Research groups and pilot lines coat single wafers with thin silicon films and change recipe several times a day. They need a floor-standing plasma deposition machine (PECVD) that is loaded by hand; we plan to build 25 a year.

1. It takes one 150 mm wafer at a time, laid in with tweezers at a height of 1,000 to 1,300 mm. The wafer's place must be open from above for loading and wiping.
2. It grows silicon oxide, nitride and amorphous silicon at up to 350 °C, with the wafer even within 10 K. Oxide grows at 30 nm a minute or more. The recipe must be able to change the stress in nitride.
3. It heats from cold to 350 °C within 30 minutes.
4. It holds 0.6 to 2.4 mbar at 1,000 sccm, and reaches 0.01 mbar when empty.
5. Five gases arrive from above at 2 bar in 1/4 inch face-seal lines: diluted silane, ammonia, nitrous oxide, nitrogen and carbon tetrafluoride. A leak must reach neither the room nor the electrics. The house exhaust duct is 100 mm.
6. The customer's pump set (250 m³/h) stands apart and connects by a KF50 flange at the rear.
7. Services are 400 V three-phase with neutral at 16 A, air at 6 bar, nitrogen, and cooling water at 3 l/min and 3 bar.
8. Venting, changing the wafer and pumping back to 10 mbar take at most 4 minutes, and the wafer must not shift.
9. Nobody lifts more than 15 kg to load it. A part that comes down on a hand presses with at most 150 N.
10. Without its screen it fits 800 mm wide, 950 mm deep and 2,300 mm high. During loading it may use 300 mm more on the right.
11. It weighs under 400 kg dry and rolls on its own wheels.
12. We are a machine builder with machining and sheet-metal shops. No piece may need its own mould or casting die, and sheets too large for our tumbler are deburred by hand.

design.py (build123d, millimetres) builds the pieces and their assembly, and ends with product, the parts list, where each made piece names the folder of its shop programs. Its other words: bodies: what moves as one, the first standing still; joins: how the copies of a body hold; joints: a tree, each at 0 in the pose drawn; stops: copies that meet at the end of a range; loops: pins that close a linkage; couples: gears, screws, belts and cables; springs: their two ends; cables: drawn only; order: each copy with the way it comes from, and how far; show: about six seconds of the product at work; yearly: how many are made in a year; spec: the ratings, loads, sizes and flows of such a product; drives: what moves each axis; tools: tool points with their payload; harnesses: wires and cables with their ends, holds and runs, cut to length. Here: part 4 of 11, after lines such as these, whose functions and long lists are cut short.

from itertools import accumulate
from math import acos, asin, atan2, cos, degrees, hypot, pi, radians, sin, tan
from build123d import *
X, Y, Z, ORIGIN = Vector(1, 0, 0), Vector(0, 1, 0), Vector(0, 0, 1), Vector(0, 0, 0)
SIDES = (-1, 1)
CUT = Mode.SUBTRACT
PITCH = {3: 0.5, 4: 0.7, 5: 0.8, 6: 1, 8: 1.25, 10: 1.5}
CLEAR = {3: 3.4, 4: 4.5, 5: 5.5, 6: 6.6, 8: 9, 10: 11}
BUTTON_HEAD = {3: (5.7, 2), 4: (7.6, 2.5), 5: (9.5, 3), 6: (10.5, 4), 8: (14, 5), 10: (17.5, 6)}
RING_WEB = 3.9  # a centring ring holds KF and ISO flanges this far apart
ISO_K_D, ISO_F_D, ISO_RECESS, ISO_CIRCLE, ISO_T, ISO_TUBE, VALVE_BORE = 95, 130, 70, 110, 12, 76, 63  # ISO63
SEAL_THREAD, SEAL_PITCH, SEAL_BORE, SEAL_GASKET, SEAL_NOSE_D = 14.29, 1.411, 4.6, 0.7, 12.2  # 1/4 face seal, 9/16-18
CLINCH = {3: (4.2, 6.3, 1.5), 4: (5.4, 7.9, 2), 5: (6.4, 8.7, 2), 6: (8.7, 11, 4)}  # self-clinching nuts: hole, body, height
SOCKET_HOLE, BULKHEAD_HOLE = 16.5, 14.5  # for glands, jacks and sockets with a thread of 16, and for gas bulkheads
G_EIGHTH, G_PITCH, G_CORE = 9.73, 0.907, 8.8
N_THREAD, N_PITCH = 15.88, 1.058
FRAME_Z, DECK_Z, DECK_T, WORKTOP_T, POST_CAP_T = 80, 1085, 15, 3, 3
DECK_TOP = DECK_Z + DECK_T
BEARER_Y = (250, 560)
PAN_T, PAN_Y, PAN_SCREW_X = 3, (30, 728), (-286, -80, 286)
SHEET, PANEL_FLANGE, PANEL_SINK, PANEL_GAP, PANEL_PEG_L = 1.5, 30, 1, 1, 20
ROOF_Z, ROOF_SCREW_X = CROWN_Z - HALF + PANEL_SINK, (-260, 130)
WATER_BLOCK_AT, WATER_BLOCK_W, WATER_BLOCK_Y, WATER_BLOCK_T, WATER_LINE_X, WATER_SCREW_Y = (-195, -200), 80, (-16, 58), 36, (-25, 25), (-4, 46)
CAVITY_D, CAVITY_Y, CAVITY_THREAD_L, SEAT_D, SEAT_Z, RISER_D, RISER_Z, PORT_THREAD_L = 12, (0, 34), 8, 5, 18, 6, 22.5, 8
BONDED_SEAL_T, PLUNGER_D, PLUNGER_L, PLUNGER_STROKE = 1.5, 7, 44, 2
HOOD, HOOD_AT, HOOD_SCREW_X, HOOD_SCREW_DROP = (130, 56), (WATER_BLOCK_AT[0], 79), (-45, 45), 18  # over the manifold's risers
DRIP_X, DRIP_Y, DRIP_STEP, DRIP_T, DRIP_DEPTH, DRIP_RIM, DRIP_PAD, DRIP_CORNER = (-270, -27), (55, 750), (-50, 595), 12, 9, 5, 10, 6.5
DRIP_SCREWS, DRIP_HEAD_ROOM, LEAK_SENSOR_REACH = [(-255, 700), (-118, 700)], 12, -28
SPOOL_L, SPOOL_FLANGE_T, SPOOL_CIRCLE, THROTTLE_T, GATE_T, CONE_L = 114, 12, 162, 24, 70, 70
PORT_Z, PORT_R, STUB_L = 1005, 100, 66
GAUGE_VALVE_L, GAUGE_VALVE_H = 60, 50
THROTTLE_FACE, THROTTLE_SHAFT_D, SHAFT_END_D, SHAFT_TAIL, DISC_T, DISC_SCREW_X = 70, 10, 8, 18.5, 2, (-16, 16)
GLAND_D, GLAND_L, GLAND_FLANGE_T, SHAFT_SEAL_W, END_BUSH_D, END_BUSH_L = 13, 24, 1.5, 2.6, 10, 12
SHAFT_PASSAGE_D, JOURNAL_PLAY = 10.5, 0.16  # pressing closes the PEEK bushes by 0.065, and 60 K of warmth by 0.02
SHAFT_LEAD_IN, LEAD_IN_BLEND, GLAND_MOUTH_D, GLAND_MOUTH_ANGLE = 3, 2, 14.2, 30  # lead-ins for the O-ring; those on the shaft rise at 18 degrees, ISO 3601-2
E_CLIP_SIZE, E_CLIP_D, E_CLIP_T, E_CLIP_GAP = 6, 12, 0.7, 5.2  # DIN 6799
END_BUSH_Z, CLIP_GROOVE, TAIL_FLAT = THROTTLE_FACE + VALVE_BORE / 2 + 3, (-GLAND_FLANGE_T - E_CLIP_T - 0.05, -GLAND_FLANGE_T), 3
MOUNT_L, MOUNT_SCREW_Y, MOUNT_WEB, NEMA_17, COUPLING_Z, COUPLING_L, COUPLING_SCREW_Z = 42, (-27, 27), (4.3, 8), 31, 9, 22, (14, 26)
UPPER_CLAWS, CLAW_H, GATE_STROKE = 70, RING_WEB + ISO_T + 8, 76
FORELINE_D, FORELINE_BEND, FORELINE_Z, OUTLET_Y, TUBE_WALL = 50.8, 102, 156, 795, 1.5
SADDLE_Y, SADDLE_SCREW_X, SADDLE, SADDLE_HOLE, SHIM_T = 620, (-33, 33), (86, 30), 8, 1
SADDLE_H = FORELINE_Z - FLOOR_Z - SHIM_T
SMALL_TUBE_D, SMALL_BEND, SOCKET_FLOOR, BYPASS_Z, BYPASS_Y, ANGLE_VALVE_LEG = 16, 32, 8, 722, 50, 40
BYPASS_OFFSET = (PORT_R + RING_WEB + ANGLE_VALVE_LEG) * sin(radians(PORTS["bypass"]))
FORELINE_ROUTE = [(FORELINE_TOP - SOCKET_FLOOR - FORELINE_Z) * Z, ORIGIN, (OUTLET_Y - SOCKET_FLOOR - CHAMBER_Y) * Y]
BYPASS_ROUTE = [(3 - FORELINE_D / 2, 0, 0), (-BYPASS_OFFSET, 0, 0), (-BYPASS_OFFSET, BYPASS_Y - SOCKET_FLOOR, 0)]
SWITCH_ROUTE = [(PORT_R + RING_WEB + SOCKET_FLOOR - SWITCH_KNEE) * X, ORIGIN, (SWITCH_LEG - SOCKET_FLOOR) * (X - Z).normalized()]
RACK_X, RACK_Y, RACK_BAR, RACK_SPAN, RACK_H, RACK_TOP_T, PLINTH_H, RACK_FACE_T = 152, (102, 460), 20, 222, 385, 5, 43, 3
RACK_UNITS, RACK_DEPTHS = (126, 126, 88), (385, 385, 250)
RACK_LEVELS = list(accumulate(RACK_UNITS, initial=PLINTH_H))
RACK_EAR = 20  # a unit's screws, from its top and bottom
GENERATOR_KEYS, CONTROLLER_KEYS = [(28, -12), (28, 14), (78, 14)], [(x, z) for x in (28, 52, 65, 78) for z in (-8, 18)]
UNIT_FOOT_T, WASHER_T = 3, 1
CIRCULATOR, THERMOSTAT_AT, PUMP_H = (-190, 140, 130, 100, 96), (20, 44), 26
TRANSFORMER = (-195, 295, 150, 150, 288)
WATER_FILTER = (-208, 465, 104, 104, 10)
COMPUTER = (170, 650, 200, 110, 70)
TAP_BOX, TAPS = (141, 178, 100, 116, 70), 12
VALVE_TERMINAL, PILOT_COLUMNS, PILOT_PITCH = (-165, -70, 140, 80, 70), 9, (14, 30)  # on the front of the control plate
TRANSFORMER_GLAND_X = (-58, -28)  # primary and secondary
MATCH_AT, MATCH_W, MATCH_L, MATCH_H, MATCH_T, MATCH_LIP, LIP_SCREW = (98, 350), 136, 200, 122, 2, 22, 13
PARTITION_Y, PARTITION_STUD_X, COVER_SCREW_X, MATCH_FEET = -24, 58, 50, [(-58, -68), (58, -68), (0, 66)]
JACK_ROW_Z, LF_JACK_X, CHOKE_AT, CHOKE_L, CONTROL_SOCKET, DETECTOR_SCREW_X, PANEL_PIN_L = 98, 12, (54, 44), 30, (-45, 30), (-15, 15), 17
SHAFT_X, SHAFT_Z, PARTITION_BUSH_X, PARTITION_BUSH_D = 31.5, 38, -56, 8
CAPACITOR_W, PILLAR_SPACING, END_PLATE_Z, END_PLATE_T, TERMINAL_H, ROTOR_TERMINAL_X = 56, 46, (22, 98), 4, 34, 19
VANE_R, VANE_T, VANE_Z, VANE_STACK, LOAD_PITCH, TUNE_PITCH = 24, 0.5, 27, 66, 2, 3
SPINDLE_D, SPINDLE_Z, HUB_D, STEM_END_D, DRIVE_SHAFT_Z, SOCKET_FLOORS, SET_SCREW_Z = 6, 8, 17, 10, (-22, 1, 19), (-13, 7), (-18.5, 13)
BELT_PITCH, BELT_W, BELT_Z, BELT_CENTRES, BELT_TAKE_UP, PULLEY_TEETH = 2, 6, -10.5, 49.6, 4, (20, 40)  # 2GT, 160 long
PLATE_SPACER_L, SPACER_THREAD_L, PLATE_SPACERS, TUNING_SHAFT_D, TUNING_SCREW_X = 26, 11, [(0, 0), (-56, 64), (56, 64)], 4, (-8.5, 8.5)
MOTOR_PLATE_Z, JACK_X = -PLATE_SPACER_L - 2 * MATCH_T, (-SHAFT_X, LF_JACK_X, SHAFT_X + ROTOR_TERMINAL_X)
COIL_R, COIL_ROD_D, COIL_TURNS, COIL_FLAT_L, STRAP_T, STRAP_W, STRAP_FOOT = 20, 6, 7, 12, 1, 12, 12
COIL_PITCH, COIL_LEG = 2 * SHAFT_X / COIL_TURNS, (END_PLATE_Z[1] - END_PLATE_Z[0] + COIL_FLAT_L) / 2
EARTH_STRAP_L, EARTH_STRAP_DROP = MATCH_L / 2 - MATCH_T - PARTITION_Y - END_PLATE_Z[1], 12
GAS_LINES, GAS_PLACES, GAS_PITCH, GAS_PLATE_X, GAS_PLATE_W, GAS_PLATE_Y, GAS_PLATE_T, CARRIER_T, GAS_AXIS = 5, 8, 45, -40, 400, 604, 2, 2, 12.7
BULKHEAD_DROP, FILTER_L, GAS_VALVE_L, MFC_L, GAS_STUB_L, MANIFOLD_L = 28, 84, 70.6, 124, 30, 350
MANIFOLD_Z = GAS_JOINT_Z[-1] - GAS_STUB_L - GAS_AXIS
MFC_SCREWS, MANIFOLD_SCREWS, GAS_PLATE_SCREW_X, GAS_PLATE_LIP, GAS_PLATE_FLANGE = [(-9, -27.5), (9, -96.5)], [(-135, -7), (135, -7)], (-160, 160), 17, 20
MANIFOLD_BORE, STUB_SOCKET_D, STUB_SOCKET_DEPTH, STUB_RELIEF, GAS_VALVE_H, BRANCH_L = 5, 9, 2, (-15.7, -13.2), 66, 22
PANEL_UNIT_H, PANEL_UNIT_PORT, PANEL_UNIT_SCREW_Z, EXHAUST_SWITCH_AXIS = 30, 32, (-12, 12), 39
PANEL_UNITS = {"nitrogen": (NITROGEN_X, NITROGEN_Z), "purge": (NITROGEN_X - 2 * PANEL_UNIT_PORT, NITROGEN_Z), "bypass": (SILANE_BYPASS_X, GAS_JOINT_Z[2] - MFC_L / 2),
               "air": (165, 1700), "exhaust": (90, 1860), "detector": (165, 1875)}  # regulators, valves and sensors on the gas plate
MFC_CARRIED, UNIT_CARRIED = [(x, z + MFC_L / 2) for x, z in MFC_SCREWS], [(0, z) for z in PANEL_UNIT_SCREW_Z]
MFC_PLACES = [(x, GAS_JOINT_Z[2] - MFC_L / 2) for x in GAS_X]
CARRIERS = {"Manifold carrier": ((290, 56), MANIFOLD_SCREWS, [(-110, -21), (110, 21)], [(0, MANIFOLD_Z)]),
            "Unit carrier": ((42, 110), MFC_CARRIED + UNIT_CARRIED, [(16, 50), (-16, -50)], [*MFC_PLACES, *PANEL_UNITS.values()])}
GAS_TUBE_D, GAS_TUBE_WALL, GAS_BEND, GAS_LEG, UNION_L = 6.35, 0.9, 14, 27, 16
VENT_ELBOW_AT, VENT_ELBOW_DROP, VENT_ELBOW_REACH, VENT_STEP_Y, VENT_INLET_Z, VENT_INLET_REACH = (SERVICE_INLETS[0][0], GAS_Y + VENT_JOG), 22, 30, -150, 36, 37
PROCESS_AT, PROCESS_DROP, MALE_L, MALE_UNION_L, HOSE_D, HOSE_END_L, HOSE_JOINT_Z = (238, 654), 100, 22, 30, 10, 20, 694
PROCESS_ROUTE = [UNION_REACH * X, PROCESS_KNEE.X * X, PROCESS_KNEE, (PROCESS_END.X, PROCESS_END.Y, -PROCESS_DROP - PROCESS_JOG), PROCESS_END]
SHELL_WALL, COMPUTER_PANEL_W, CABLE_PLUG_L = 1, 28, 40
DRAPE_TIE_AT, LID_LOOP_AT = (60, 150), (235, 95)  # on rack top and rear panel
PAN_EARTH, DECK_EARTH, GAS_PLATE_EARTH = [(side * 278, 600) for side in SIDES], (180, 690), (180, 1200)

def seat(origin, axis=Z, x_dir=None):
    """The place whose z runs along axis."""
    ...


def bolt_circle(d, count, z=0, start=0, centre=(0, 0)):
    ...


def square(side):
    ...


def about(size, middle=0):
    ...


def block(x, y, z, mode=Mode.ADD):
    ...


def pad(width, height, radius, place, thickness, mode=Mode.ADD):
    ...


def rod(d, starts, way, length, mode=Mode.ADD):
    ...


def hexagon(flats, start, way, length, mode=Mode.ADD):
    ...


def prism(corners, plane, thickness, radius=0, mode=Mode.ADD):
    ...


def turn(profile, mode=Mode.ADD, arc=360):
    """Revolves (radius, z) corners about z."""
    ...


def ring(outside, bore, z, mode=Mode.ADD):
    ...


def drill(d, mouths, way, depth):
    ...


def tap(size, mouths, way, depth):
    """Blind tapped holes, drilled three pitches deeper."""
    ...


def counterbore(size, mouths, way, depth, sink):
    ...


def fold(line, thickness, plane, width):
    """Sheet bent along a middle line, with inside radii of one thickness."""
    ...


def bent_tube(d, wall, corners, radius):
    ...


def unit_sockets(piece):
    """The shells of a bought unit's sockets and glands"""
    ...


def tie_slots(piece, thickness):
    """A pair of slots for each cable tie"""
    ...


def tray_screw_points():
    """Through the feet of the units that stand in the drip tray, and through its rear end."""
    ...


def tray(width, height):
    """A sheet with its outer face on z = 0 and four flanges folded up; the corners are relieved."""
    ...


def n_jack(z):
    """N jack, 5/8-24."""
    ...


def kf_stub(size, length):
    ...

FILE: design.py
def make_throttle_shaft():
    """Along z from the body's face; the disc lies on the long flat, the coupling's screw on the short one.
    That flat and the clip's groove lie on the thin tail, which the O-ring passes loosely before it climbs the lead-in."""
    r, end, tip = (THROTTLE_SHAFT_D - JOURNAL_PLAY) / 2, (SHAFT_END_D - JOURNAL_PLAY) / 2, END_BUSH_Z + END_BUSH_L - 2
    tail, shoulders = SHAFT_END_D / 2 - 0.025, (SHAFT_LEAD_IN, END_BUSH_Z - 0.5 - SHAFT_LEAD_IN)
    with BuildPart() as shaft:
        turn([(0, -SHAFT_TAIL), (tail - 0.5, -SHAFT_TAIL), (tail, 0.5 - SHAFT_TAIL), (tail, 0), *((r, z) for z in shoulders), (end, END_BUSH_Z - 0.5), (end, tip - 0.5), (end - 0.5, tip), (0, tip)])
        fillet([edge for z in shoulders for edge in shaft.edges().filter_by_position(Axis.Z, *about(0.1, z))], LEAD_IN_BLEND)
        ring(THROTTLE_SHAFT_D, E_CLIP_SIZE, CLIP_GROOVE, CUT)  # DIN 6799
        block((-DISC_T / 2, 5), about(10), about(VALVE_BORE, THROTTLE_FACE), CUT)
        block((TAIL_FLAT, 5), about(10), (-SHAFT_TAIL, -COUPLING_Z), CUT)
        drill(3, [(0, 0, THROTTLE_FACE + x) for x in DISC_SCREW_X], -X, 5)
    return shaft.part


def make_shaft_gland():
    """Shuts the O-ring in and carries the shaft; its flange takes the air's thrust."""
    r, bore = GLAND_D / 2 + 0.03, THROTTLE_SHAFT_D / 2
    with BuildPart() as gland:
        turn([(bore, -GLAND_FLANGE_T), (10, -GLAND_FLANGE_T), (10, 0), (r, 0), (r, GLAND_L - 0.5), (r - 0.3, GLAND_L), (bore, GLAND_L)])
    return gland.part


def make_end_bush():
    r, bore = END_BUSH_D / 2 + 0.03, SHAFT_END_D / 2
    with BuildPart() as bush:
        turn([(bore, 0), (r, 0), (r, END_BUSH_L - 1), (r - 0.4, END_BUSH_L), (bore, END_BUSH_L)])
    return bush.part


def make_coupling():
    with BuildPart() as coupling:
        ring(18, 5, (0, COUPLING_L))
        drill(SHAFT_END_D, [ORIGIN], Z, 10)
        drill(3, [(z - COUPLING_Z) * Z for z in COUPLING_SCREW_Z], X, 9)
    return coupling.part


def make_throttle_disc():
    with BuildPart() as disc:
        rod(VALVE_BORE - 0.4, [ORIGIN], Z, DISC_T)
        drill(CLEAR[3], [x * X for x in DISC_SCREW_X], Z, DISC_T)
    return disc.part


def make_throttle_mount():
    """Spaces the NEMA 17 motor off the body; its web keeps the shaft in, and the key reaches the coupling's screws from +x."""
    with BuildPart() as mount:
        pad(42, 66, 4, Pos(), MOUNT_L)
        drill(THROTTLE_SHAFT_D + 1, [ORIGIN], Z, MOUNT_L)
        drill(20.1, [ORIGIN], Z, MOUNT_WEB[0])  # centres on the gland's flange
        drill(22, [MOUNT_WEB[1] * Z], Z, MOUNT_L)
        drill(CLEAR[5], [y * Y for y in MOUNT_SCREW_Y], Z, MOUNT_L)
        counterbore(3, square(NEMA_17), Z, MOUNT_L, 6)
        drill(5, [z * Z for z in COUPLING_SCREW_Z], X, 21)
    return mount.part


def make_throttle_motor_case():
    with BuildPart() as case:
        block(about(42), about(42), (0, 48))
        chamfer(case.edges().filter_by(Axis.Z), 4)
        rod(34, [48 * Z], Z, 16)
        rod(21.95, [ORIGIN], -Z, 2)
        drill(5.1, [-2 * Z], Z, 22)
        drill(3, square(NEMA_17), Z, 5)
        unit_sockets("Throttle motor case")
    return case.part


def make_throttle_motor_shaft():
    with BuildPart() as shaft:
        rod(4.98, [-23 * Z], Z, 43)
        block((2, 3), about(5), (-23, -8), CUT)
    return shaft.part


def make_gate_valve_body():
    """ISO-F63 faces; the bonnet and the air cylinder point to the rear."""
    top = GATE_T / 2
    with BuildPart() as body:
        Cylinder(ISO_F_D / 2, GATE_T)
        block(about(92), (0, 130), about(32))
        rod(56, [130 * Y], Y, 140)
        Hole(VALVE_BORE / 2)
        drill(ISO_RECESS, [-top * Z, (top - 4.5) * Z], Z, 4.5)
        block(about(76.2), (-38, 38 + GATE_STROKE), about(10), CUT)
        drill(8.1, [ORIGIN], Y, 250)
        drill(8, bolt_circle(ISO_CIRCLE, 4, top - 16, 45) + bolt_circle(ISO_CIRCLE, 4, -top, 45), Z, 16)
        unit_sockets("Gate valve body")
    return body.part


def make_gate():
    with BuildPart() as gate:
        Cylinder(38, 9.9)
        rod(8, [30 * Y], Y, 135)
    return gate.part


def make_foreline():
    with BuildPart() as tube:
        bent_tube(FORELINE_D, TUBE_WALL, FORELINE_ROUTE, FORELINE_BEND)
        drill(SMALL_TUBE_D, [(BYPASS_Z - FORELINE_Z) * Z], -X, FORELINE_D)
    return tube.part


def make_bypass_tube():
    with BuildPart() as tube:
        bent_tube(SMALL_TUBE_D, TUBE_WALL, BYPASS_ROUTE, SMALL_BEND)
    return tube.part


def make_switch_tube():
    with BuildPart() as tube:
        bent_tube(SMALL_TUBE_D, TUBE_WALL, SWITCH_ROUTE, SMALL_BEND)
    return tube.part


def make_bypass_hose():
    """Corrugated hose with KF16 ends, the lower one on an elbow."""
    front, top = BYPASS_Y + RING_WEB - BYPASS_OFFSET, PORT_Z - ANGLE_VALVE_LEG - RING_WEB - BYPASS_Z
    with BuildPart() as hose:
        bent_tube(20, 2, [(0, front + 12, 0), (0, 0, 0), (0, 0, top - 12)], SMALL_BEND)
        add(seat(front * Y, Y) * kf_stub(16, 12))
        add(seat(top * Z, -Z) * kf_stub(16, 12))
        turn([(9, 40), *((13.5 if k % 2 else 10.5, 40 + 3 * k) for k in range(59)), (9, 214)])
    return hose.part


def make_bypass_valve():
    """KF16 angle valve: in along z, out toward -x."""
    with BuildPart() as valve:
        add(kf_stub(16, 22))
        add(seat((-ANGLE_VALVE_LEG, 0, ANGLE_VALVE_LEG), X) * kf_stub(16, 22))
        pad(38, 38, 4, Pos(0, 0, 21), 45)
        rod(42, [66 * Z], Z, 48)
        drill(15, [ORIGIN], Z, ANGLE_VALVE_LEG + 9)
        drill(14, [ANGLE_VALVE_LEG * Z], -X, ANGLE_VALVE_LEG)
    return valve.part


def make_vent_valve():
    """Nitrogen comes in by a 1/4 face seal male along y, and leaves by the KF16 flange."""
    inlet = Vector(0, VENT_INLET_REACH, VENT_INLET_Z)
    with BuildPart() as valve:
        add(kf_stub(16, 22))
        pad(30, 30, 3, Pos(0, 0, 22), 28)
        rod(32, [50 * Z], Z, 38)
        face_seal_male(inlet, -Y)
        drill(12, [ORIGIN], Z, VENT_INLET_Z + 6)
        drill(SEAL_BORE, [inlet], -Y, VENT_INLET_REACH)
    return valve.part


def make_gauge_valve():
    """KF16 in-line valve: it keeps the manometer under vacuum while the chamber is vented, and the process gas off the wide-range gauge"""
    with BuildPart() as valve:
        for end in (Pos(), seat(GAUGE_VALVE_L * Z, -Z)):
            add(end * kf_stub(16, 15))
        pad(30, 30, 3, Pos(0, 0, 15), GAUGE_VALVE_L - 30)
        rod(28, [GAUGE_VALVE_L / 2 * Z], -Y, GAUGE_VALVE_H)
        drill(15, [ORIGIN], Z, GAUGE_VALVE_L)
    return valve.part


def make_manometer():
    with BuildPart() as gauge:
        block(about(92), about(92), (22, 92))
        fillet(gauge.edges(), 10)
        add(kf_stub(16, 22))
        unit_sockets("Manometer")
    return gauge.part


def make_wide_range_gauge():
    with BuildPart() as gauge:
        add(kf_stub(16, 22))
        turn([(0, 22), (16, 22), (16, 40), (22, 44), (22, 88), (0, 88)])
        unit_sockets("Wide range gauge")
    return gauge.part


def make_pressure_switch():
    with BuildPart() as switch:
        add(kf_stub(16, 26))
        turn([(0, 26), (19, 26), (19, 84), (35, 87), (35, 97), (22, 100), (22, 114), (17, 116), (17, 154), (0, 154)])
        unit_sockets("Pressure switch")
    return switch.part


def make_pipe_saddle():
    width, depth = SADDLE
    with BuildPart() as half:
        block(about(width), about(depth), (0.5, SADDLE_H))
        drill(FORELINE_D, [-depth / 2 * Y], Y, depth)
        drill(SADDLE_HOLE, [x * X for x in SADDLE_SCREW_X], Z, SADDLE_H)
    return half.part


# ---------------------------------------------------------------- RF rack and utilities

def rack_corners():
    return [(x, y) for y in RACK_Y for x in about(RACK_SPAN, RACK_X)]


def rack_screw_heights():
    return [level + z for level, high in zip(RACK_LEVELS, RACK_UNITS) for z in (RACK_EAR, high - RACK_EAR)]


def make_rack_upright():
    with BuildPart() as upright:
        block(about(RACK_BAR), about(RACK_BAR), (0, RACK_H))
        tap(6, [ORIGIN], Z, 11)
        tap(6, [RACK_H * Z], -Z, 11)
        drill(5, [(0, -RACK_BAR / 2, z) for z in rack_screw_heights()], Y, RACK_BAR)
        drill(CLEAR[5], [(-RACK_BAR / 2, 0, PLINTH_H / 2)], X, RACK_BAR)
    return upright.part


def make_rack_plinth():
    leg, span = (RACK_SPAN - RACK_BAR - PAN_T) / 2, RACK_Y[1] - RACK_Y[0]
    with BuildPart() as plinth:
        fold([(-leg, 0), (-leg, PLINTH_H - PAN_T / 2), (leg, PLINTH_H - PAN_T / 2), (leg, 0)], PAN_T, Plane.XZ, span + RACK_BAR)
        drill(CLINCH[5][0], [(-RACK_SPAN / 2, y, PLINTH_H / 2) for y in about(span)], X, RACK_SPAN)
    return plinth.part


def make_rack_top():
    middle = Vector(RACK_X, sum(RACK_Y) / 2)
    with BuildPart() as top:
        pad(RACK_SPAN + RACK_BAR, RACK_Y[1] - RACK_Y[0] + RACK_BAR, 3, Pos(), RACK_TOP_T)
        drill(CLEAR[6], [Vector(corner) - middle for corner in rack_corners()], Z, RACK_TOP_T)
        drill(5, [Vector(hole) - middle for hole in (*foot_holes(TAP_BOX), DRAPE_TIE_AT, *(Vector(MATCH_AT) + Vector(foot) for foot in MATCH_FEET))], Z, RACK_TOP_T)
        tie_slots("Rack top", RACK_TOP_T)
    return top.part


def key_places(high, keys):
    """Four soft keys under the display, and further ones."""
    return [(x, 0, high / 2 + z) for x, z in [(-64 + 19 * k, -24) for k in range(4)] + keys]


def make_rack_display(high):
    with BuildPart() as display:
        block((-92, -4), (0.5 - RACK_FACE_T, 0), about(28, high / 2 + 4))
    return display.part


def make_key_mat(high, keys):
    with BuildPart() as mat:
        block(about(180), (0, 1.5), about(66, high / 2))
        for key in key_places(high, keys):
            pad(11, 11, 2, seat(key, -Y, X), RACK_FACE_T + 2)
    return mat.part


def rack_unit(high, deep, keys):
    """A half-rack case behind y = 0, with vents in both sides."""
    width = RACK_SPAN - RACK_BAR - 2
    block(about(width), (0, deep), (0, high))
    block(about(RACK_SPAN + 19), (-RACK_FACE_T, 0), (0.5, high - 0.5))
    with Locations(ORIGIN, -Y):
        add(make_rack_display(high), mode=CUT)
    add(make_key_mat(high, keys), mode=CUT)
    with Locations(*[(x, deep - 30 - 10 * k, high / 2) for x in about(width) for k in range(10)]):
        Box(4, 4, high - 40, mode=CUT)
    drill(CLEAR[5], [(x, 0, z) for x in about(RACK_SPAN) for z in (RACK_EAR, high - RACK_EAR)], -Y, RACK_FACE_T)


def make_generator():
    with BuildPart() as generator:
        rack_unit(RACK_UNITS[0], RACK_DEPTHS[0], GENERATOR_KEYS)
        rod(6, [(81, -RACK_FACE_T, RACK_UNITS[0] / 2 + 28)], -Y, 2)
        unit_sockets("HF generator")
    return generator.part


def make_match_controller():
    with BuildPart() as controller:
        rack_unit(RACK_UNITS[2], RACK_DEPTHS[2], CONTROLLER_KEYS)
        rod(4, [(x - 4, -RACK_FACE_T, RACK_UNITS[2] / 2 + z + 12) for x, z in CONTROLLER_KEYS[-2:]], -Y, 1.5)  # a lamp over each row of keys
        unit_sockets("Match controller")
    return controller.part


def foot_holes(unit):
    x, y, width, depth, _ = unit
    return [(a, b) for a in about(width - 30, x) for b in about(depth + 12, y)]


def footed_case(unit):
    width, depth, high = unit[2:]
    pad(width, depth, 4, Pos(), high)
    block(about(width - 16), about(depth + 24), (0, UNIT_FOOT_T))
    drill(CLEAR[5], foot_holes((0, 0, *unit[2:])), Z, UNIT_FOOT_T)


def make_tap_box():
    dial = seat((0, -TAP_BOX[3] / 2, TAP_BOX[4] / 2), -Y, X)
    with BuildPart() as box:
        footed_case(TAP_BOX)
        drill(6.1, [dial.position], Y, 15)
        with BuildSketch(Plane(dial)):
            with PolarLocations(28, TAPS, 180 / TAPS):
                Rectangle(6, 1.5)
        extrude(amount=-0.5, mode=CUT)
        rod(5, [(dial * Pos(x, y)).position for x in about(TAP_BOX[2] - 16) for y in about(TAP_BOX[4] - 16)], -Y, 1)
        unit_sockets("Tap box")
    return box.part


def make_tap_knob():
    with BuildPart() as knob:
        rod(6, [-15 * Z], Z, 16)
        rod(30, [0.2 * Z], Z, 5)
        prism([(-28, -8), (18, -8), (31, 0), (18, 8), (-28, 8)], Plane.XY.offset(2), 15, 3)
    return knob.part


def make_circulator():
    """Tempers the chamber's water."""
    width, depth, high = CIRCULATOR[2:]
    with BuildPart() as circulator:
        footed_case(CIRCULATOR)
        pad(width + 2, depth + 2, 5, Pos(0, 0, high - 14), 14)
        block(about(45, THERMOSTAT_AT[0]), (-depth / 2, 0), about(45, THERMOSTAT_AT[1]), CUT)
        rod(14, [(x, -depth / 2, 11) for x in (14, 36)], -Y, 4)
        unit_sockets("Circulator")
    return circulator.part


def make_thermostat():
    """A 48 x 48 panel controller; its front looks along z."""
    with BuildPart() as thermostat:
        block(about(45), about(45), (-CIRCULATOR[3] / 2, 0))
        pad(48, 48, 2, Pos(), 4)
        add(make_thermostat_display(), mode=CUT)
        rod(6, [(x, -15, 4) for x in (-14, 0, 14)], Z, 1)
    return thermostat.part


def make_thermostat_display():
    with BuildPart() as display:
        block(about(34), (2, 17), (3, 4))
    return display.part


def make_circulator_pump():
    with BuildPart() as pump:
        turn([(0, 0), (32, 0), (32, 6), (28, 6), (28, PUMP_H), (0, PUMP_H)])
    return pump.part


def make_circulator_tank():
    with BuildPart() as tank:
        turn([(0, PUMP_H), (26, PUMP_H), (50, 34), (55, 44), (55, 238), (58, 238), (58, 258), (20, 264), (0, 264)])
    return tank.part

def make_heater_transformer():
    """Potted in a ribbed case, beside the air inlet."""
    side, high = TRANSFORMER[3:]
    with BuildPart() as transformer:
        footed_case(TRANSFORMER)
        with BuildSketch(Plane.XY.offset(10)):
            with PolarLocations(side / 2, 4):
                with GridLocations(0, 7, 1, 15):
                    Rectangle(28, 4.5)
        extrude(amount=high - 20, mode=CUT)
        rod(10, [(x, y, TRANSFORMER[4]) for x, y in square(TRANSFORMER[2] - 30)], Z, 20)  # the studs that carry the terminal box
    return transformer.part


def make_terminal_box():
    with BuildPart() as box:
        pad(150, 166, 5, Pos(), 100)
        pad(154, 170, 6, Pos(0, 0, 100), 17)
        rod(20, [(x, 83, 70) for x in TRANSFORMER_GLAND_X], Y, 15)
        drill(10, square(TRANSFORMER[2] - 30), Z, 20)
        drill(8, [(x, y, 117) for x in about(134) for y in about(150)], -Z, 3)
    return box.part


def make_water_filter():
    with BuildPart() as housing:
        footed_case(WATER_FILTER)
        turn([(0, 10), (50, 10), (50, 285), (44, 298), (32, 302), (32, 335), (10, 338), (10, 350), (0, 350)])
    return housing.part


def make_computer():
    with BuildPart() as computer:
        footed_case(COMPUTER)
        with Locations((0, -COMPUTER_PANEL_W, COMPUTER[4])):
            with GridLocations(12, 0, 15, 1):
                Box(7, COMPUTER[3], 20, mode=CUT)
        unit_sockets("Computer")
    return computer.part


def make_valve_terminal():
    with BuildPart() as terminal:
        footed_case(VALVE_TERMINAL)
        with Locations((0, 0, VALVE_TERMINAL[4])):
            with GridLocations(*PILOT_PITCH, PILOT_COLUMNS, 2):
                Cylinder(4.5, 16)
        unit_sockets("Valve terminal")
    return terminal.part


# ---------------------------------------------------------------- Water manifold

def cavity_mouths():
    """Solenoid valve and pressure gauge on the supply, needle valve and flow switch on the return."""
    return [(x, y, WATER_BLOCK_T) for x in WATER_LINE_X for y in CAVITY_Y]


def water_port_mouths():
    """Those in the back and those on top, each pair with its way in."""
    return ([x * X for x in WATER_LINE_X], Z), ([(x, WATER_BLOCK_Y[1], RISER_Z) for x in WATER_LINE_X], -Y)


def make_water_manifold():
    """Each line runs from a G1/8 port in the back through a valve seat and up a riser to a G1/8 port on top; the cavities are tapped M12 x 1."""
    (backs, _), (tops, _) = water_port_mouths()
    with BuildPart() as manifold:
        block(about(WATER_BLOCK_W), WATER_BLOCK_Y, (0, WATER_BLOCK_T))
        fillet(manifold.edges().filter_by(Axis.Z), 2)
        for mouths, way in water_port_mouths():
            drill(G_EIGHTH, mouths, way, PORT_THREAD_L)
            drill(G_CORE, mouths, way, PORT_THREAD_L + 3 * G_PITCH)
        drill(SEAT_D, backs, Z, SEAT_Z)
        drill(RISER_D, tops, -Y, WATER_BLOCK_Y[1])
        drill(CAVITY_D - 1, cavity_mouths(), -Z, WATER_BLOCK_T - SEAT_Z)
        drill(CAVITY_D, cavity_mouths(), -Z, CAVITY_THREAD_L)
        tap(4, [y * Y for y in WATER_SCREW_Y], Z, 11)
    return manifold.part


def cartridge():
    """Thread and hexagon; z = 0 bears on the bonded seal."""
    rod(CAVITY_D, [ORIGIN], -Z, CAVITY_THREAD_L - 0.5)
    hexagon(19, ORIGIN, Z, 6)


def make_water_solenoid():
    with BuildPart() as solenoid:
        cartridge()
        pad(28, 28, 5, Pos(0, 0, 6), 32)
        hexagon(12, 38 * Z, Z, 5)
        pad(22, 22, 3, seat((0, -14, 22), -Y, X), 22)
        drill(PLUNGER_D + 0.1, [(SEAT_Z + PLUNGER_STROKE + PLUNGER_L - WATER_BLOCK_T - BONDED_SEAL_T) * Z], -Z, PLUNGER_L)
        unit_sockets("Water solenoid")
    return solenoid.part


def make_water_plunger():
    with BuildPart() as plunger:
        rod(PLUNGER_D, [ORIGIN], Z, PLUNGER_L)
    return plunger.part


def make_water_gauge():
    with BuildPart() as gauge:
        cartridge()
        turn([(0, 6), (7, 6), (7, 14), (18, 16), (18, 36), (16, 36), (16, 34), (0, 34)])
    return gauge.part


def make_needle_valve():
    """Set to 3 l/min and locked."""
    seat_z = SEAT_Z - WATER_BLOCK_T - BONDED_SEAL_T
    with BuildPart() as valve:
        cartridge()
        turn([(0, seat_z), (0.5, seat_z), (3, seat_z + 7), (3, 20), (9, 20), (9, 28), (0, 28)])
        hexagon(10, 6 * Z, Z, 4)
    return valve.part


def make_flow_switch():
    tip = RISER_Z - WATER_BLOCK_T - BONDED_SEAL_T
    with BuildPart() as switch:
        cartridge()
        turn([(0, tip), (2, tip), (2, 6), (9, 6), (9, 42), (6, 42), (6, 52), (0, 52)])
    return switch.part


def drip_outline(inset):
    """It steps back from the foreline's saddle."""
    (left, right), (front, rear), (step_x, step_y) = DRIP_X, DRIP_Y, DRIP_STEP
    return [(left + inset, front + inset), (right - inset, front + inset), (right - inset, step_y - inset), (step_x - inset, step_y - inset), (step_x - inset, rear - inset), (left + inset, rear - inset)]


def make_drip_tray():
    """The units stand on pads as high as the rim, so they stay dry and no screw pierces the well; screws that lie close share a pad."""
    pan_screws = [(PAN_SCREW_X[1], y) for y in BEARER_Y]
    screws = [Vector(point) for point in tray_screw_points() + pan_screws]
    with BuildPart() as drip_tray:
        prism(drip_outline(0), Plane.XY, DRIP_T, DRIP_CORNER)
        with BuildSketch(Plane.XY.offset(DRIP_T)) as well:
            Polygon(*drip_outline(DRIP_RIM), align=None)
            for screw in screws:
                xs, ys, _ = zip(*(other for other in screws if (other - screw).length < 5 * DRIP_PAD))
                left = min(xs) - DRIP_PAD if min(xs) - DRIP_X[0] >= 3 * DRIP_PAD else DRIP_X[0]
                with Locations((left, min(ys) - DRIP_PAD)):
                    Rectangle(max(xs) + DRIP_PAD - left, max(ys) - min(ys) + 2 * DRIP_PAD, align=Align.MIN, mode=CUT)
            fillet(well.vertices(), DRIP_CORNER)
        extrude(amount=-DRIP_DEPTH, mode=CUT)
        drill(CLEAR[5], tray_screw_points(), Z, DRIP_T)
        drill(DRIP_HEAD_ROOM, pan_screws, Z, DRIP_T)
    return drip_tray.part


def hood_screw_points():
    return [(x, -HOOD[1] / 2, HOOD_SCREW_DROP) for x in HOOD_SCREW_X]


def make_splash_hood():
    """Hangs upside down over the risers: the jet from a lost tube stops here and falls into the drip tray."""
    with BuildPart() as hood:
        tray(*HOOD)
        drill(CLEAR[4], hood_screw_points(), Y, SHEET)
    return hood.part


def make_leak_sensor():
    """Its tab lies under a screw of the tray, at the origin; the probe hangs just over the well's floor."""
    with BuildPart() as sensor:
        block((LEAK_SENSOR_REACH, 7), about(14), (0, 2))
        rod(24, [(LEAK_SENSOR_REACH, 0, 0.5 - DRIP_DEPTH)], Z, 15)
        drill(CLEAR[5], [ORIGIN], Z, 2)
    return sensor.part


# ---------------------------------------------------------------- Matching network
# An L network for 13.56 MHz: the load capacitor (to 970 pF) shunts the input; coil (0.95 uH) and tune capacitor (to 320 pF) lead on to the electrode.
# Electrode and plasma, about 4 - j24 ohm, look like 3.4 + j12 through the 1.7 m lead, and take 870 and 145 pF. The low frequency joins the output through a choke.

def cover_screw_points():
    return [(x, y) for y in (*about(MATCH_L - 2 * LIP_SCREW), PARTITION_Y - LIP_SCREW) for x in about(2 * COVER_SCREW_X)]


def partition_stud_points():
    return [(x, PARTITION_Y - LIP_SCREW) for x in about(2 * PARTITION_STUD_X)]


def cover_reliefs():
    """The upper corners clear the cover's bends."""
    for side in SIDES:
        block(about(2 * MATCH_T, side * MATCH_W / 2), about(MATCH_L), (MATCH_H - 4 * MATCH_T, MATCH_H), CUT)


def make_match_chassis():
    """Floor and both end walls; all sockets are in the rear one."""
    end, low, high, lip = (MATCH_L - MATCH_T) / 2, MATCH_T / 2, MATCH_H - MATCH_T / 2, MATCH_L / 2 - MATCH_LIP
    with BuildPart() as chassis:
        fold([(-lip, high), (-end, high), (-end, low), (end, low), (end, high), (lip, high)], MATCH_T, Plane.YZ, MATCH_W)
        cover_reliefs()
        drill(CLEAR[5], MATCH_FEET, Z, MATCH_T)
        drill(4, partition_stud_points(), Z, MATCH_T)
        drill(CLINCH[4][0], [(x, y, MATCH_H) for x, y in cover_screw_points()], -Z, MATCH_T)
        for d, centres in ((SOCKET_HOLE, [CONTROL_SOCKET, *((x, JACK_ROW_Z) for x in JACK_X)]),
                           (CLEAR[3], [(x - SHAFT_X, JACK_ROW_Z) for x in DETECTOR_SCREW_X]),
                           (CLEAR[4], [(ROTOR_TERMINAL_X - SHAFT_X, SHAFT_Z + TERMINAL_H - EARTH_STRAP_DROP)])):
            drill(d, [(x, MATCH_L / 2, z) for x, z in centres], -Y, MATCH_T)
    return chassis.part


def make_match_cover():
    side, high = (MATCH_W + MATCH_T) / 2 + 0.2, MATCH_H + MATCH_T / 2
    with BuildPart() as cover:
        fold([(-side, 0.5), (-side, high), (side, high), (side, 0.5)], MATCH_T, Plane.XZ, MATCH_L)
        drill(CLEAR[4], [(x, y, MATCH_H) for x, y in cover_screw_points()], Z, MATCH_T)
        with BuildSketch(Plane.YZ):
            with Locations((36, 24), (36, 96)):
                with GridLocations(48, 8, 2, 3):
                    SlotOverall(40, 4)
        extrude(amount=MATCH_W, both=True, mode=CUT)
    return cover.part


def make_match_partition():
    """Carries the capacitors, and screens the motors from them."""
    web, low, high, lip = PARTITION_Y - MATCH_T / 2, 1.5 * MATCH_T, MATCH_H - MATCH_T / 2, PARTITION_Y - MATCH_LIP
    pillars = [(axis + x, z) for axis in about(2 * SHAFT_X) for x, z in square(PILLAR_SPACING)]
    with BuildPart() as partition:
        fold([(lip, low), (web, low), (web, high), (lip, high)], MATCH_T, Plane.YZ, MATCH_W - 1)
        cover_reliefs()
        drill(CLEAR[4], partition_stud_points(), Z, 2 * MATCH_T)
        drill(CLINCH[4][0], [(x, y, MATCH_H) for x, y in cover_screw_points()], -Z, MATCH_T)
        for d, centres in ((STEM_END_D + 2, [(x, 0) for x in about(2 * SHAFT_X)]), (CLEAR[4], [*pillars, *PLATE_SPACERS, CHOKE_AT]), (PARTITION_BUSH_D, [(PARTITION_BUSH_X, 0)])):
            drill(d, [(x, PARTITION_Y, SHAFT_Z + z) for x, z in centres], -Y, MATCH_T)
    return partition.part


def make_motor_plate():
    with BuildPart() as plate:
        prism([(-44, -14), (44, -14), (64, 56), (64, 72), (-64, 72), (-64, 56)], Plane.XY, MATCH_T, 5)
        drill(CLEAR[4], PLATE_SPACERS, Z, MATCH_T)
        drill(10.3, [(axis, 0) for axis in about(2 * SHAFT_X)], Z, MATCH_T)
        with BuildSketch():  # the motors slide to tension their belts
            with Locations(*[(axis, BELT_CENTRES) for axis in about(2 * SHAFT_X)]):
                SlotCenterToCenter(BELT_TAKE_UP, 7.5, rotation=90)
                with Locations(*[(x, 0) for x in TUNING_SCREW_X]):
                    SlotCenterToCenter(BELT_TAKE_UP, CLEAR[3], rotation=90)
        extrude(amount=MATCH_T, mode=CUT)
    return plate.part


def make_plate_spacer():
    with BuildPart() as spacer:
        ring(10, 4 - PITCH[4], (0, PLATE_SPACER_L))
        drill(4, [ORIGIN, (PLATE_SPACER_L - SPACER_THREAD_L) * Z], Z, SPACER_THREAD_L)
    return spacer.part


def make_capacitor_frame(pitch):
    """Two end plates on four pillars. The stator's vanes hang on the lower rods, with a terminal on top of each plate; the rotor's wiper and terminal are on the rear one."""
    half, rear, corners = CAPACITOR_W / 2, END_PLATE_Z[1] + END_PLATE_T / 2, square(PILLAR_SPACING)
    with BuildPart() as vane:
        block(about(CAPACITOR_W - 4), (2 - half, -1), about(VANE_T))
        Hole(7)
    with BuildPart() as frame:
        rod(8, corners, Z, END_PLATE_Z[0])
        rod(5, [(x, y, END_PLATE_Z[0]) for x, y in corners if y < 0], Z, END_PLATE_Z[1] - END_PLATE_Z[0])
        for z in END_PLATE_Z:
            pad(CAPACITOR_W, CAPACITOR_W, 4, Pos(0, 0, z - END_PLATE_T / 2), END_PLATE_T)
        with Locations(*[(0, 0, VANE_Z + z) for z in range(0, VANE_STACK + 1, pitch)]):
            add(vane.part)
        rod(9, capacitor_terminals(), -Y, TERMINAL_H - half + 2)
        prism([(8, -4), (-4, -8), (-ROTOR_TERMINAL_X - 3, half), (3 - ROTOR_TERMINAL_X, half)], Plane.XY.offset(rear), 1)
        drill(SPINDLE_D + 0.05, [ORIGIN], Z, rear + 1)
        drill(4, corners, Z, 10)
        drill(3, capacitor_terminals(), -Y, 7)
    return frame.part


def capacitor_terminals():
    return [*((0, TERMINAL_H, z) for z in END_PLATE_Z), (-ROTOR_TERMINAL_X, TERMINAL_H, END_PLATE_Z[1])]


def make_capacitor_rotor(pitch):
    """Half-round vanes; the flat of the spindle looks away from them."""
    front, rear = END_PLATE_Z[0] + END_PLATE_T / 2 + 0.1, END_PLATE_Z[1] - END_PLATE_T / 2 - 0.1
    with BuildPart() as vane:
        Cylinder(VANE_R, VANE_T)
        split(bisect_by=Plane.YZ, keep=Keep.BOTTOM)
    with BuildPart() as rotor:
        flatted_spindle(SPINDLE_D, (SPINDLE_Z, END_PLATE_Z[1] + 5), (SPINDLE_Z, DRIVE_SHAFT_Z[2]))
        rod(9, [front * Z], Z, rear - front)
        with Locations(*[(0, 0, VANE_Z + pitch / 2 + z) for z in range(0, VANE_STACK, pitch)]):
            add(vane.part)
    return rotor.part


def flatted_spindle(d, span, flat):
    rod(d - 0.03, [span[0] * Z], Z, span[1] - span[0])
    block((d / 2 - 0.5, d), about(d), flat, CUT)


def make_drive_shaft():
    """Insulates the live rotor. The pulley's set screw goes through its stem onto the flat of the potentiometer's spindle."""
    (front, step, rear), stem = DRIVE_SHAFT_Z, STEM_END_D / 2 - 0.025
    with BuildPart() as shaft:
        turn([(0, front), (stem - 0.5, front), (stem, front + 0.5), (stem, step), (HUB_D / 2, step), (HUB_D / 2, rear - 0.5), (HUB_D / 2 - 0.5, rear), (0, rear)])
        drill(SPINDLE_D, [front * Z], Z, SOCKET_FLOORS[0] - front)
        drill(SPINDLE_D, [rear * Z], -Z, rear - SOCKET_FLOORS[1])
        drill(3.1, [SET_SCREW_Z[0] * Z], X, HUB_D)
        drill(3, [SET_SCREW_Z[1] * Z], X, HUB_D)
    return shaft.part


def pulley_radius(teeth):
    """Over the tips, a quarter of a millimetre under the belt's cords."""
    return BELT_PITCH * teeth / (2 * pi) - 0.25


def toothed_pulley(teeth, hub, bore):
    with BuildSketch(Plane.XY.offset(BELT_Z)) as rim:
        Circle(pulley_radius(teeth))
        with PolarLocations(pulley_radius(teeth) - 0.15, teeth):
            Circle(0.6, mode=CUT)
    extrude(rim.sketch, BELT_W / 2 + 0.5, both=True)
    ring(hub, bore, (DRIVE_SHAFT_Z[0], BELT_Z - BELT_W / 2 - 0.5))
    drill(bore, [ORIGIN], -Z, PLATE_SPACER_L)
    drill(3, [SET_SCREW_Z[0] * Z], X, hub)


def make_motor_pulley():
    with BuildPart() as pulley:
        rod(HUB_D - 2, [(BELT_Z + BELT_W / 2 + 0.5) * Z], Z, 1)
        toothed_pulley(PULLEY_TEETH[0], HUB_D - 2, TUNING_SHAFT_D)
    return pulley.part


def make_shaft_pulley():
    with BuildPart() as pulley:
        toothed_pulley(PULLEY_TEETH[1], HUB_D, STEM_END_D)
    return pulley.part


def make_tuning_belt():
    small, large = map(pulley_radius, PULLEY_TEETH)
    lean = degrees(asin((large - small) / BELT_CENTRES))
    with BuildPart() as belt:
        with BuildSketch(Plane.XY.offset(BELT_Z)):
            for back, mode in ((0.8, Mode.ADD), (0, CUT)):
                with BuildLine():
                    lower = CenterArc(ORIGIN, large + back, 180 - lean, 180 + 2 * lean)
                    upper = CenterArc(BELT_CENTRES * Y, small + back, lean, 180 - 2 * lean)
                    Line(lower @ 1, upper @ 0)
                    Line(upper @ 1, lower @ 0)
                make_face(mode=mode)
        extrude(amount=BELT_W / 2, dir=Z, both=True)
    return belt.part


def make_tuning_motor_case():
    with BuildPart() as case:
        turn([(0, -38), (12, -38), (12, -19), (12.5, -19), (12.5, 0), (3.5, 0), (3.5, 2.5), (0, 2.5)])
        drill(TUNING_SHAFT_D + 0.05, [2.5 * Z], -Z, 12.5)
        drill(3, [x * X for x in TUNING_SCREW_X], -Z, 6)
    return case.part


def make_tuning_motor_shaft():
    with BuildPart() as shaft:
        flatted_spindle(TUNING_SHAFT_D, (-10, 22), (6, 22))
    return shaft.part

def make_potentiometer_case():
    with BuildPart() as case:
        turn([(0, -14), (11, -14), (11, 0), (5, 0), (5, 6), (0, 6)])
        block(about(12), (8, 15), (-10, -6))
        drill(SPINDLE_D + 0.05, [6 * Z], -Z, 14)
    return case.part


def make_potentiometer_spindle():
    with BuildPart() as spindle:
        flatted_spindle(SPINDLE_D, (-8, 15.5), (7, 15.5))
    return spindle.part


def make_match_coil():
    """Wound about z; both legs run along y, and their ends are hammered flat for the terminals' screws."""
    thick, wide, neck = 0.4 * COIL_ROD_D, 1.96 * COIL_ROD_D, COIL_LEG - COIL_FLAT_L
    with BuildPart() as coil:
        with BuildSketch(Plane.XZ):
            with Locations((COIL_R, -SHAFT_X)):
                Circle(COIL_ROD_D / 2)
        winding = sweep(path=Edge.make_helix(COIL_PITCH, COIL_PITCH, COIL_R, -SHAFT_X * Z), is_frenet=True)
        with Locations(*[(0, 0, COIL_PITCH * k) for k in range(1, COIL_TURNS)]):
            add(winding)
        for side in SIDES:
            start = Vector(COIL_R, 0, side * SHAFT_X)
            rod(COIL_ROD_D, [start], side * Y, neck - 1.2 * COIL_ROD_D)
            with BuildSketch(Plane(seat(start + side * (neck - 1.2 * COIL_ROD_D) * Y, side * Y, Z))):
                Circle(COIL_ROD_D / 2)
            with BuildSketch(Plane(seat(start + side * neck * Y, side * Y, Z))) as flat:
                Rectangle(wide, thick)
            loft()
            extrude(flat.sketch, COIL_FLAT_L)
            drill(CLEAR[3], [start + Vector(-thick, side * (COIL_LEG - COIL_FLAT_L / 2))], X, 2 * thick)
    return coil.part


def make_rf_strap():
    """Screwed to a capacitor's terminal at the origin, and soldered over the pin of a jack."""
    pin = JACK_ROW_Z - SHAFT_Z - TERMINAL_H
    with BuildPart() as strap:
        fold([(-STRAP_W / 2, STRAP_T / 2), (STRAP_FOOT, STRAP_T / 2), (STRAP_FOOT, pin + STRAP_W / 2)], STRAP_T, Plane.YZ, STRAP_W)
        drill(CLEAR[3], [ORIGIN], Z, STRAP_T)
        drill(3.15, [pin * Z], Y, 2 * STRAP_FOOT)
    return strap.part


def make_earth_strap():
    """From the load capacitor's rotor terminal, at the origin, to the chassis beside the RF inlet."""
    wall = EARTH_STRAP_L - STRAP_T / 2
    with BuildPart() as strap:
        fold([(-STRAP_W / 2, STRAP_T / 2), (wall, STRAP_T / 2), (wall, -EARTH_STRAP_DROP - STRAP_W / 2)], STRAP_T, Plane.YZ, STRAP_W)
        drill(CLEAR[3], [ORIGIN], Z, STRAP_T)
        drill(CLEAR[4], [-EARTH_STRAP_DROP * Z], Y, EARTH_STRAP_L)
    return strap.part


def make_rf_detector():
    """Lies inside the rear wall, whose outer face is z = 0; the line runs through it from jack to pin."""
    with BuildPart() as detector:
        pad(40, 30, 2, Pos(0, 0, -MATCH_T), -9)
        rod(3, [ORIGIN], -Z, PANEL_PIN_L)
        rod(N_THREAD, [-MATCH_T * Z], Z, MATCH_T + 7)
        n_jack(7)
        drill(3, [(x, 0, -MATCH_T) for x in DETECTOR_SCREW_X], -Z, 6)
    return detector.part


def make_lf_choke():
    with BuildPart() as choke:
        turn([(0, 0), (8, 0), (8, 8), *((9.5 if k % 2 else 8.5, 8 + k / 2) for k in range(41)), (8, CHOKE_L - 2), (8, CHOKE_L), (0, CHOKE_L)])
        drill(4, [ORIGIN], Z, 10)
    return choke.part


def make_cable_plug():
    with BuildPart() as plug:
        turn([(0, 0), (10, 0), (10, 17), (8, 19), (8, 30), (5.5, 32), (5.5, CABLE_PLUG_L), (0, CABLE_PLUG_L)])
        drill(N_THREAD, [ORIGIN], Z, 12)
    return plug.part


# ---------------------------------------------------------------- Gas panel

def face_seal_nose(tip, inward, length):
    with Locations(seat(tip + 0.75 * inward, inward)):
        Torus(7.85 / 2, 0.75)
    rod(SEAL_NOSE_D, [tip + 0.4 * inward], inward, 4.4)
    rod(SEAL_THREAD, [tip + 4.8 * inward], inward, length - 4.8)


def face_seal_male(tip, inward):
    face_seal_nose(tip, inward, 15.7)
    hexagon(16, tip + 15.7 * inward, inward, 6.3)


def face_seal_female(bead, inward):
    hexagon(19.05, bead - 12.7 * inward, inward, 20.6)
    drill(SEAL_THREAD, [bead], -inward, 12.7)


def make_gas_plate():
    """Stands on the deck and is screwed under the roof; the carriers lie on y = 0, and the side flanges keep a push off their seals."""
    high, middle, edge, relief = ROOF_Z - DECK_TOP, -GAS_PLATE_T / 2, (GAS_PLATE_W - GAS_PLATE_T) / 2, 4 * GAS_PLATE_T + 1
    with BuildPart() as plate:
        fold([(28, -middle), (middle, -middle), (middle, high + middle), (-30, high + middle)], GAS_PLATE_T, Plane.YZ, GAS_PLATE_W - relief)
        fold([(-edge, -GAS_PLATE_FLANGE), (-edge, middle), (edge, middle), (edge, -GAS_PLATE_FLANGE)], GAS_PLATE_T, Plane.XY.offset(high / 2), high - relief)
        drill(CLEAR[5], [(x, GAS_PLATE_LIP, 0) for x in GAS_PLATE_SCREW_X], Z, GAS_PLATE_T)
        drill(CLINCH[5][0], [(x, -GAS_PLATE_LIP, high) for x in GAS_PLATE_SCREW_X], -Z, GAS_PLATE_T)
        drill(BUTTON_HEAD[4][0] + 2.4, [(x, 0, z - DECK_TOP) for x, z in gas_screw_points()], -Y, GAS_PLATE_T)  # room for the heads behind the carriers
        drill(CLINCH[4][0], [(x, 0, z - DECK_TOP) for x, z in carrier_screw_points()], -Y, GAS_PLATE_T)
        drill(CLINCH[5][0], [(GAS_PLATE_EARTH[0], 0, GAS_PLATE_EARTH[1] - DECK_TOP)], -Y, GAS_PLATE_T)
        tie_slots("Gas plate", GAS_PLATE_T)
    return plate.part


def gas_screw_points():
    units = [(MFC_PLACES, MFC_CARRIED), ([(0, MANIFOLD_Z)], MANIFOLD_SCREWS), (PANEL_UNITS.values(), UNIT_CARRIED)]
    return [(x + dx, z + dz) for places, screws in units for x, z in places for dx, dz in screws]


def carrier_screw_points():
    return [(x + dx, z + dz) for _, _, screws, places in CARRIERS.values() for x, z in places for dx, dz in screws]


def carrier_plate(name):
    """Its unit stands on z = 0, and its upper face lies on the gas plate."""
    size, unit_screws, own_screws, _ = CARRIERS[name]
    pad(*size, 3, Pos(), CARRIER_T)
    drill(CLEAR[4], unit_screws + own_screws, Z, CARRIER_T)


def make_manifold_carrier():
    with BuildPart() as carrier:
        carrier_plate("Manifold carrier")
    return carrier.part


def make_unit_carrier():
    with BuildPart() as carrier:
        carrier_plate("Unit carrier")
    return carrier.part


def panel_unit(stub_d, ports):
    """A valve body that is screwed to its carrier from behind, with a stub toward each of ports."""
    middle = GAS_AXIS * Y
    pad(38, 38, 4, seat(ORIGIN, Y, X), PANEL_UNIT_H)
    for way in ports:
        rod(stub_d, [middle + 19 * way], way, PANEL_UNIT_PORT - 19)
        drill(SEAL_BORE, [middle + 4 * way], way, PANEL_UNIT_PORT)
    drill(12, [middle - 4 * Y], Y, 8)
    drill(4, [z * Z for z in PANEL_UNIT_SCREW_Z], Y, 8)


def make_regulator(stub_d, *ports):
    """Spring bonnet and locking knob toward the door, with the gauge in the knob."""
    with BuildPart() as regulator:
        panel_unit(stub_d, ports)
        rod(30, [PANEL_UNIT_H * Y], Y, 30)
        with BuildSketch(Plane.XZ.offset(-PANEL_UNIT_H - 30)):
            Circle(20)
            with PolarLocations(22, 12):
                Circle(3.5, mode=CUT)
        extrude(amount=-24)
        drill(30, [(PANEL_UNIT_H + 52) * Y], Y, 2)
    return regulator.part


def make_panel_valve(flow):
    with BuildPart() as valve:
        panel_unit(GAS_TUBE_D, (flow, -flow))
        hexagon(22, PANEL_UNIT_H * Y, Y, 10)
        rod(34, [(PANEL_UNIT_H + 10) * Y], Y, GAS_AXIS + GAS_VALVE_H - PANEL_UNIT_H - 10)
    return valve.part


def make_exhaust_switch():
    with BuildPart() as switch:
        rod(56, [ORIGIN], Y, EXHAUST_SWITCH_AXIS + 14)
        fillet(switch.edges().sort_by(Axis.Y)[-1], 4)
        rod(7, [EXHAUST_SWITCH_AXIS * Y], X, PANEL_UNIT_PORT)
        rod(12, [GAS_AXIS * Y], -Z, PANEL_UNIT_PORT)
        drill(4, [z * Z for z in PANEL_UNIT_SCREW_Z], Y, 8)
    return switch.part


def make_silane_detector():
    """Its cell looks along x into the air that leaves by the exhaust."""
    with BuildPart() as detector:
        pad(48, 48, 5, seat(ORIGIN, Y, X), PANEL_UNIT_H)
        rod(22, [GAS_AXIS * Y], X, 48)
        drill(16, [(48, GAS_AXIS, 0)], -X, 2)
        hexagon(13, GAS_AXIS * Y, -Z, PANEL_UNIT_PORT)
        pad(30, 14, 2, seat((0, PANEL_UNIT_H, 8), -Y, X), 1, CUT)
        drill(4, [z * Z for z in PANEL_UNIT_SCREW_Z], Y, 8)
    return detector.part


def make_gas_bulkhead():
    """1/4 face seal male at both ends; the origin is its lower tip."""
    shoulder = BULKHEAD_DROP + SHEET
    with BuildPart() as bulkhead:
        face_seal_nose(ORIGIN, Z, shoulder)
        face_seal_male((shoulder + 22) * Z, -Z)
        hexagon(19.05, shoulder * Z, Z, 6.3)
        drill(SEAL_BORE, [ORIGIN], Z, shoulder + 22)
    return bulkhead.part


def make_vent_elbow():
    """Takes the vent line out of the gas box: 1/4 face seal males up through the deck and along x."""
    top = VENT_ELBOW_DROP + DECK_T + BULKHEAD_DROP
    with BuildPart() as elbow:
        block(about(17), about(20), (-10, VENT_ELBOW_DROP))
        face_seal_nose(top * Z, -Z, DECK_T + BULKHEAD_DROP)
        face_seal_male(VENT_ELBOW_REACH * X, -X)
        drill(SEAL_BORE, [top * Z], -Z, top + 3)
        drill(SEAL_BORE, [VENT_ELBOW_REACH * X], -X, VENT_ELBOW_REACH - 3)
        drill(4, [ORIGIN], X, 4)
    return elbow.part


def make_line_union():
    """1/4 face seal gland and nut, where a line is welded on."""
    with BuildPart() as union:
        rod(GAS_TUBE_D, [ORIGIN], Z, UNION_L)
        face_seal_female(ORIGIN, Z)
        drill(SEAL_BORE, [ORIGIN], Z, UNION_L)
    return union.part


def make_male_union():
    """Ends the lid's gas line; it passes the column's empty bore."""
    with BuildPart() as union:
        face_seal_male(ORIGIN, Z)
        rod(GAS_TUBE_D, [MALE_L * Z], Z, MALE_UNION_L - MALE_L)
        drill(SEAL_BORE, [ORIGIN], Z, MALE_UNION_L)
    return union.part


def make_hose_end():
    """Nut, gland and braid collar of the finished process gas hose."""
    with BuildPart() as end:
        rod(HOSE_D + 2, [ORIGIN], Z, HOSE_END_L)
        face_seal_female(ORIGIN, Z)
        drill(SEAL_BORE, [ORIGIN], Z, HOSE_END_L)
    return end.part


def make_deck_bulkhead():
    """Takes the process gas out of the gas box; its hexagon stands on the deck, at z = 0."""
    shank = DECK_T + BULKHEAD_DROP
    with BuildPart() as bulkhead:
        face_seal_male(MALE_L * Z, -Z)
        hexagon(19.05, ORIGIN, Z, 6.3)
        face_seal_nose(-shank * Z, Z, shank)
        drill(SEAL_BORE, [-shank * Z], Z, shank + MALE_L)
    return bulkhead.part


def make_process_line():
    """From the final valve down to the deck."""
    with BuildPart() as line:
        bent_tube(GAS_TUBE_D, GAS_TUBE_WALL, PROCESS_ROUTE, GAS_BEND)
    return line.part
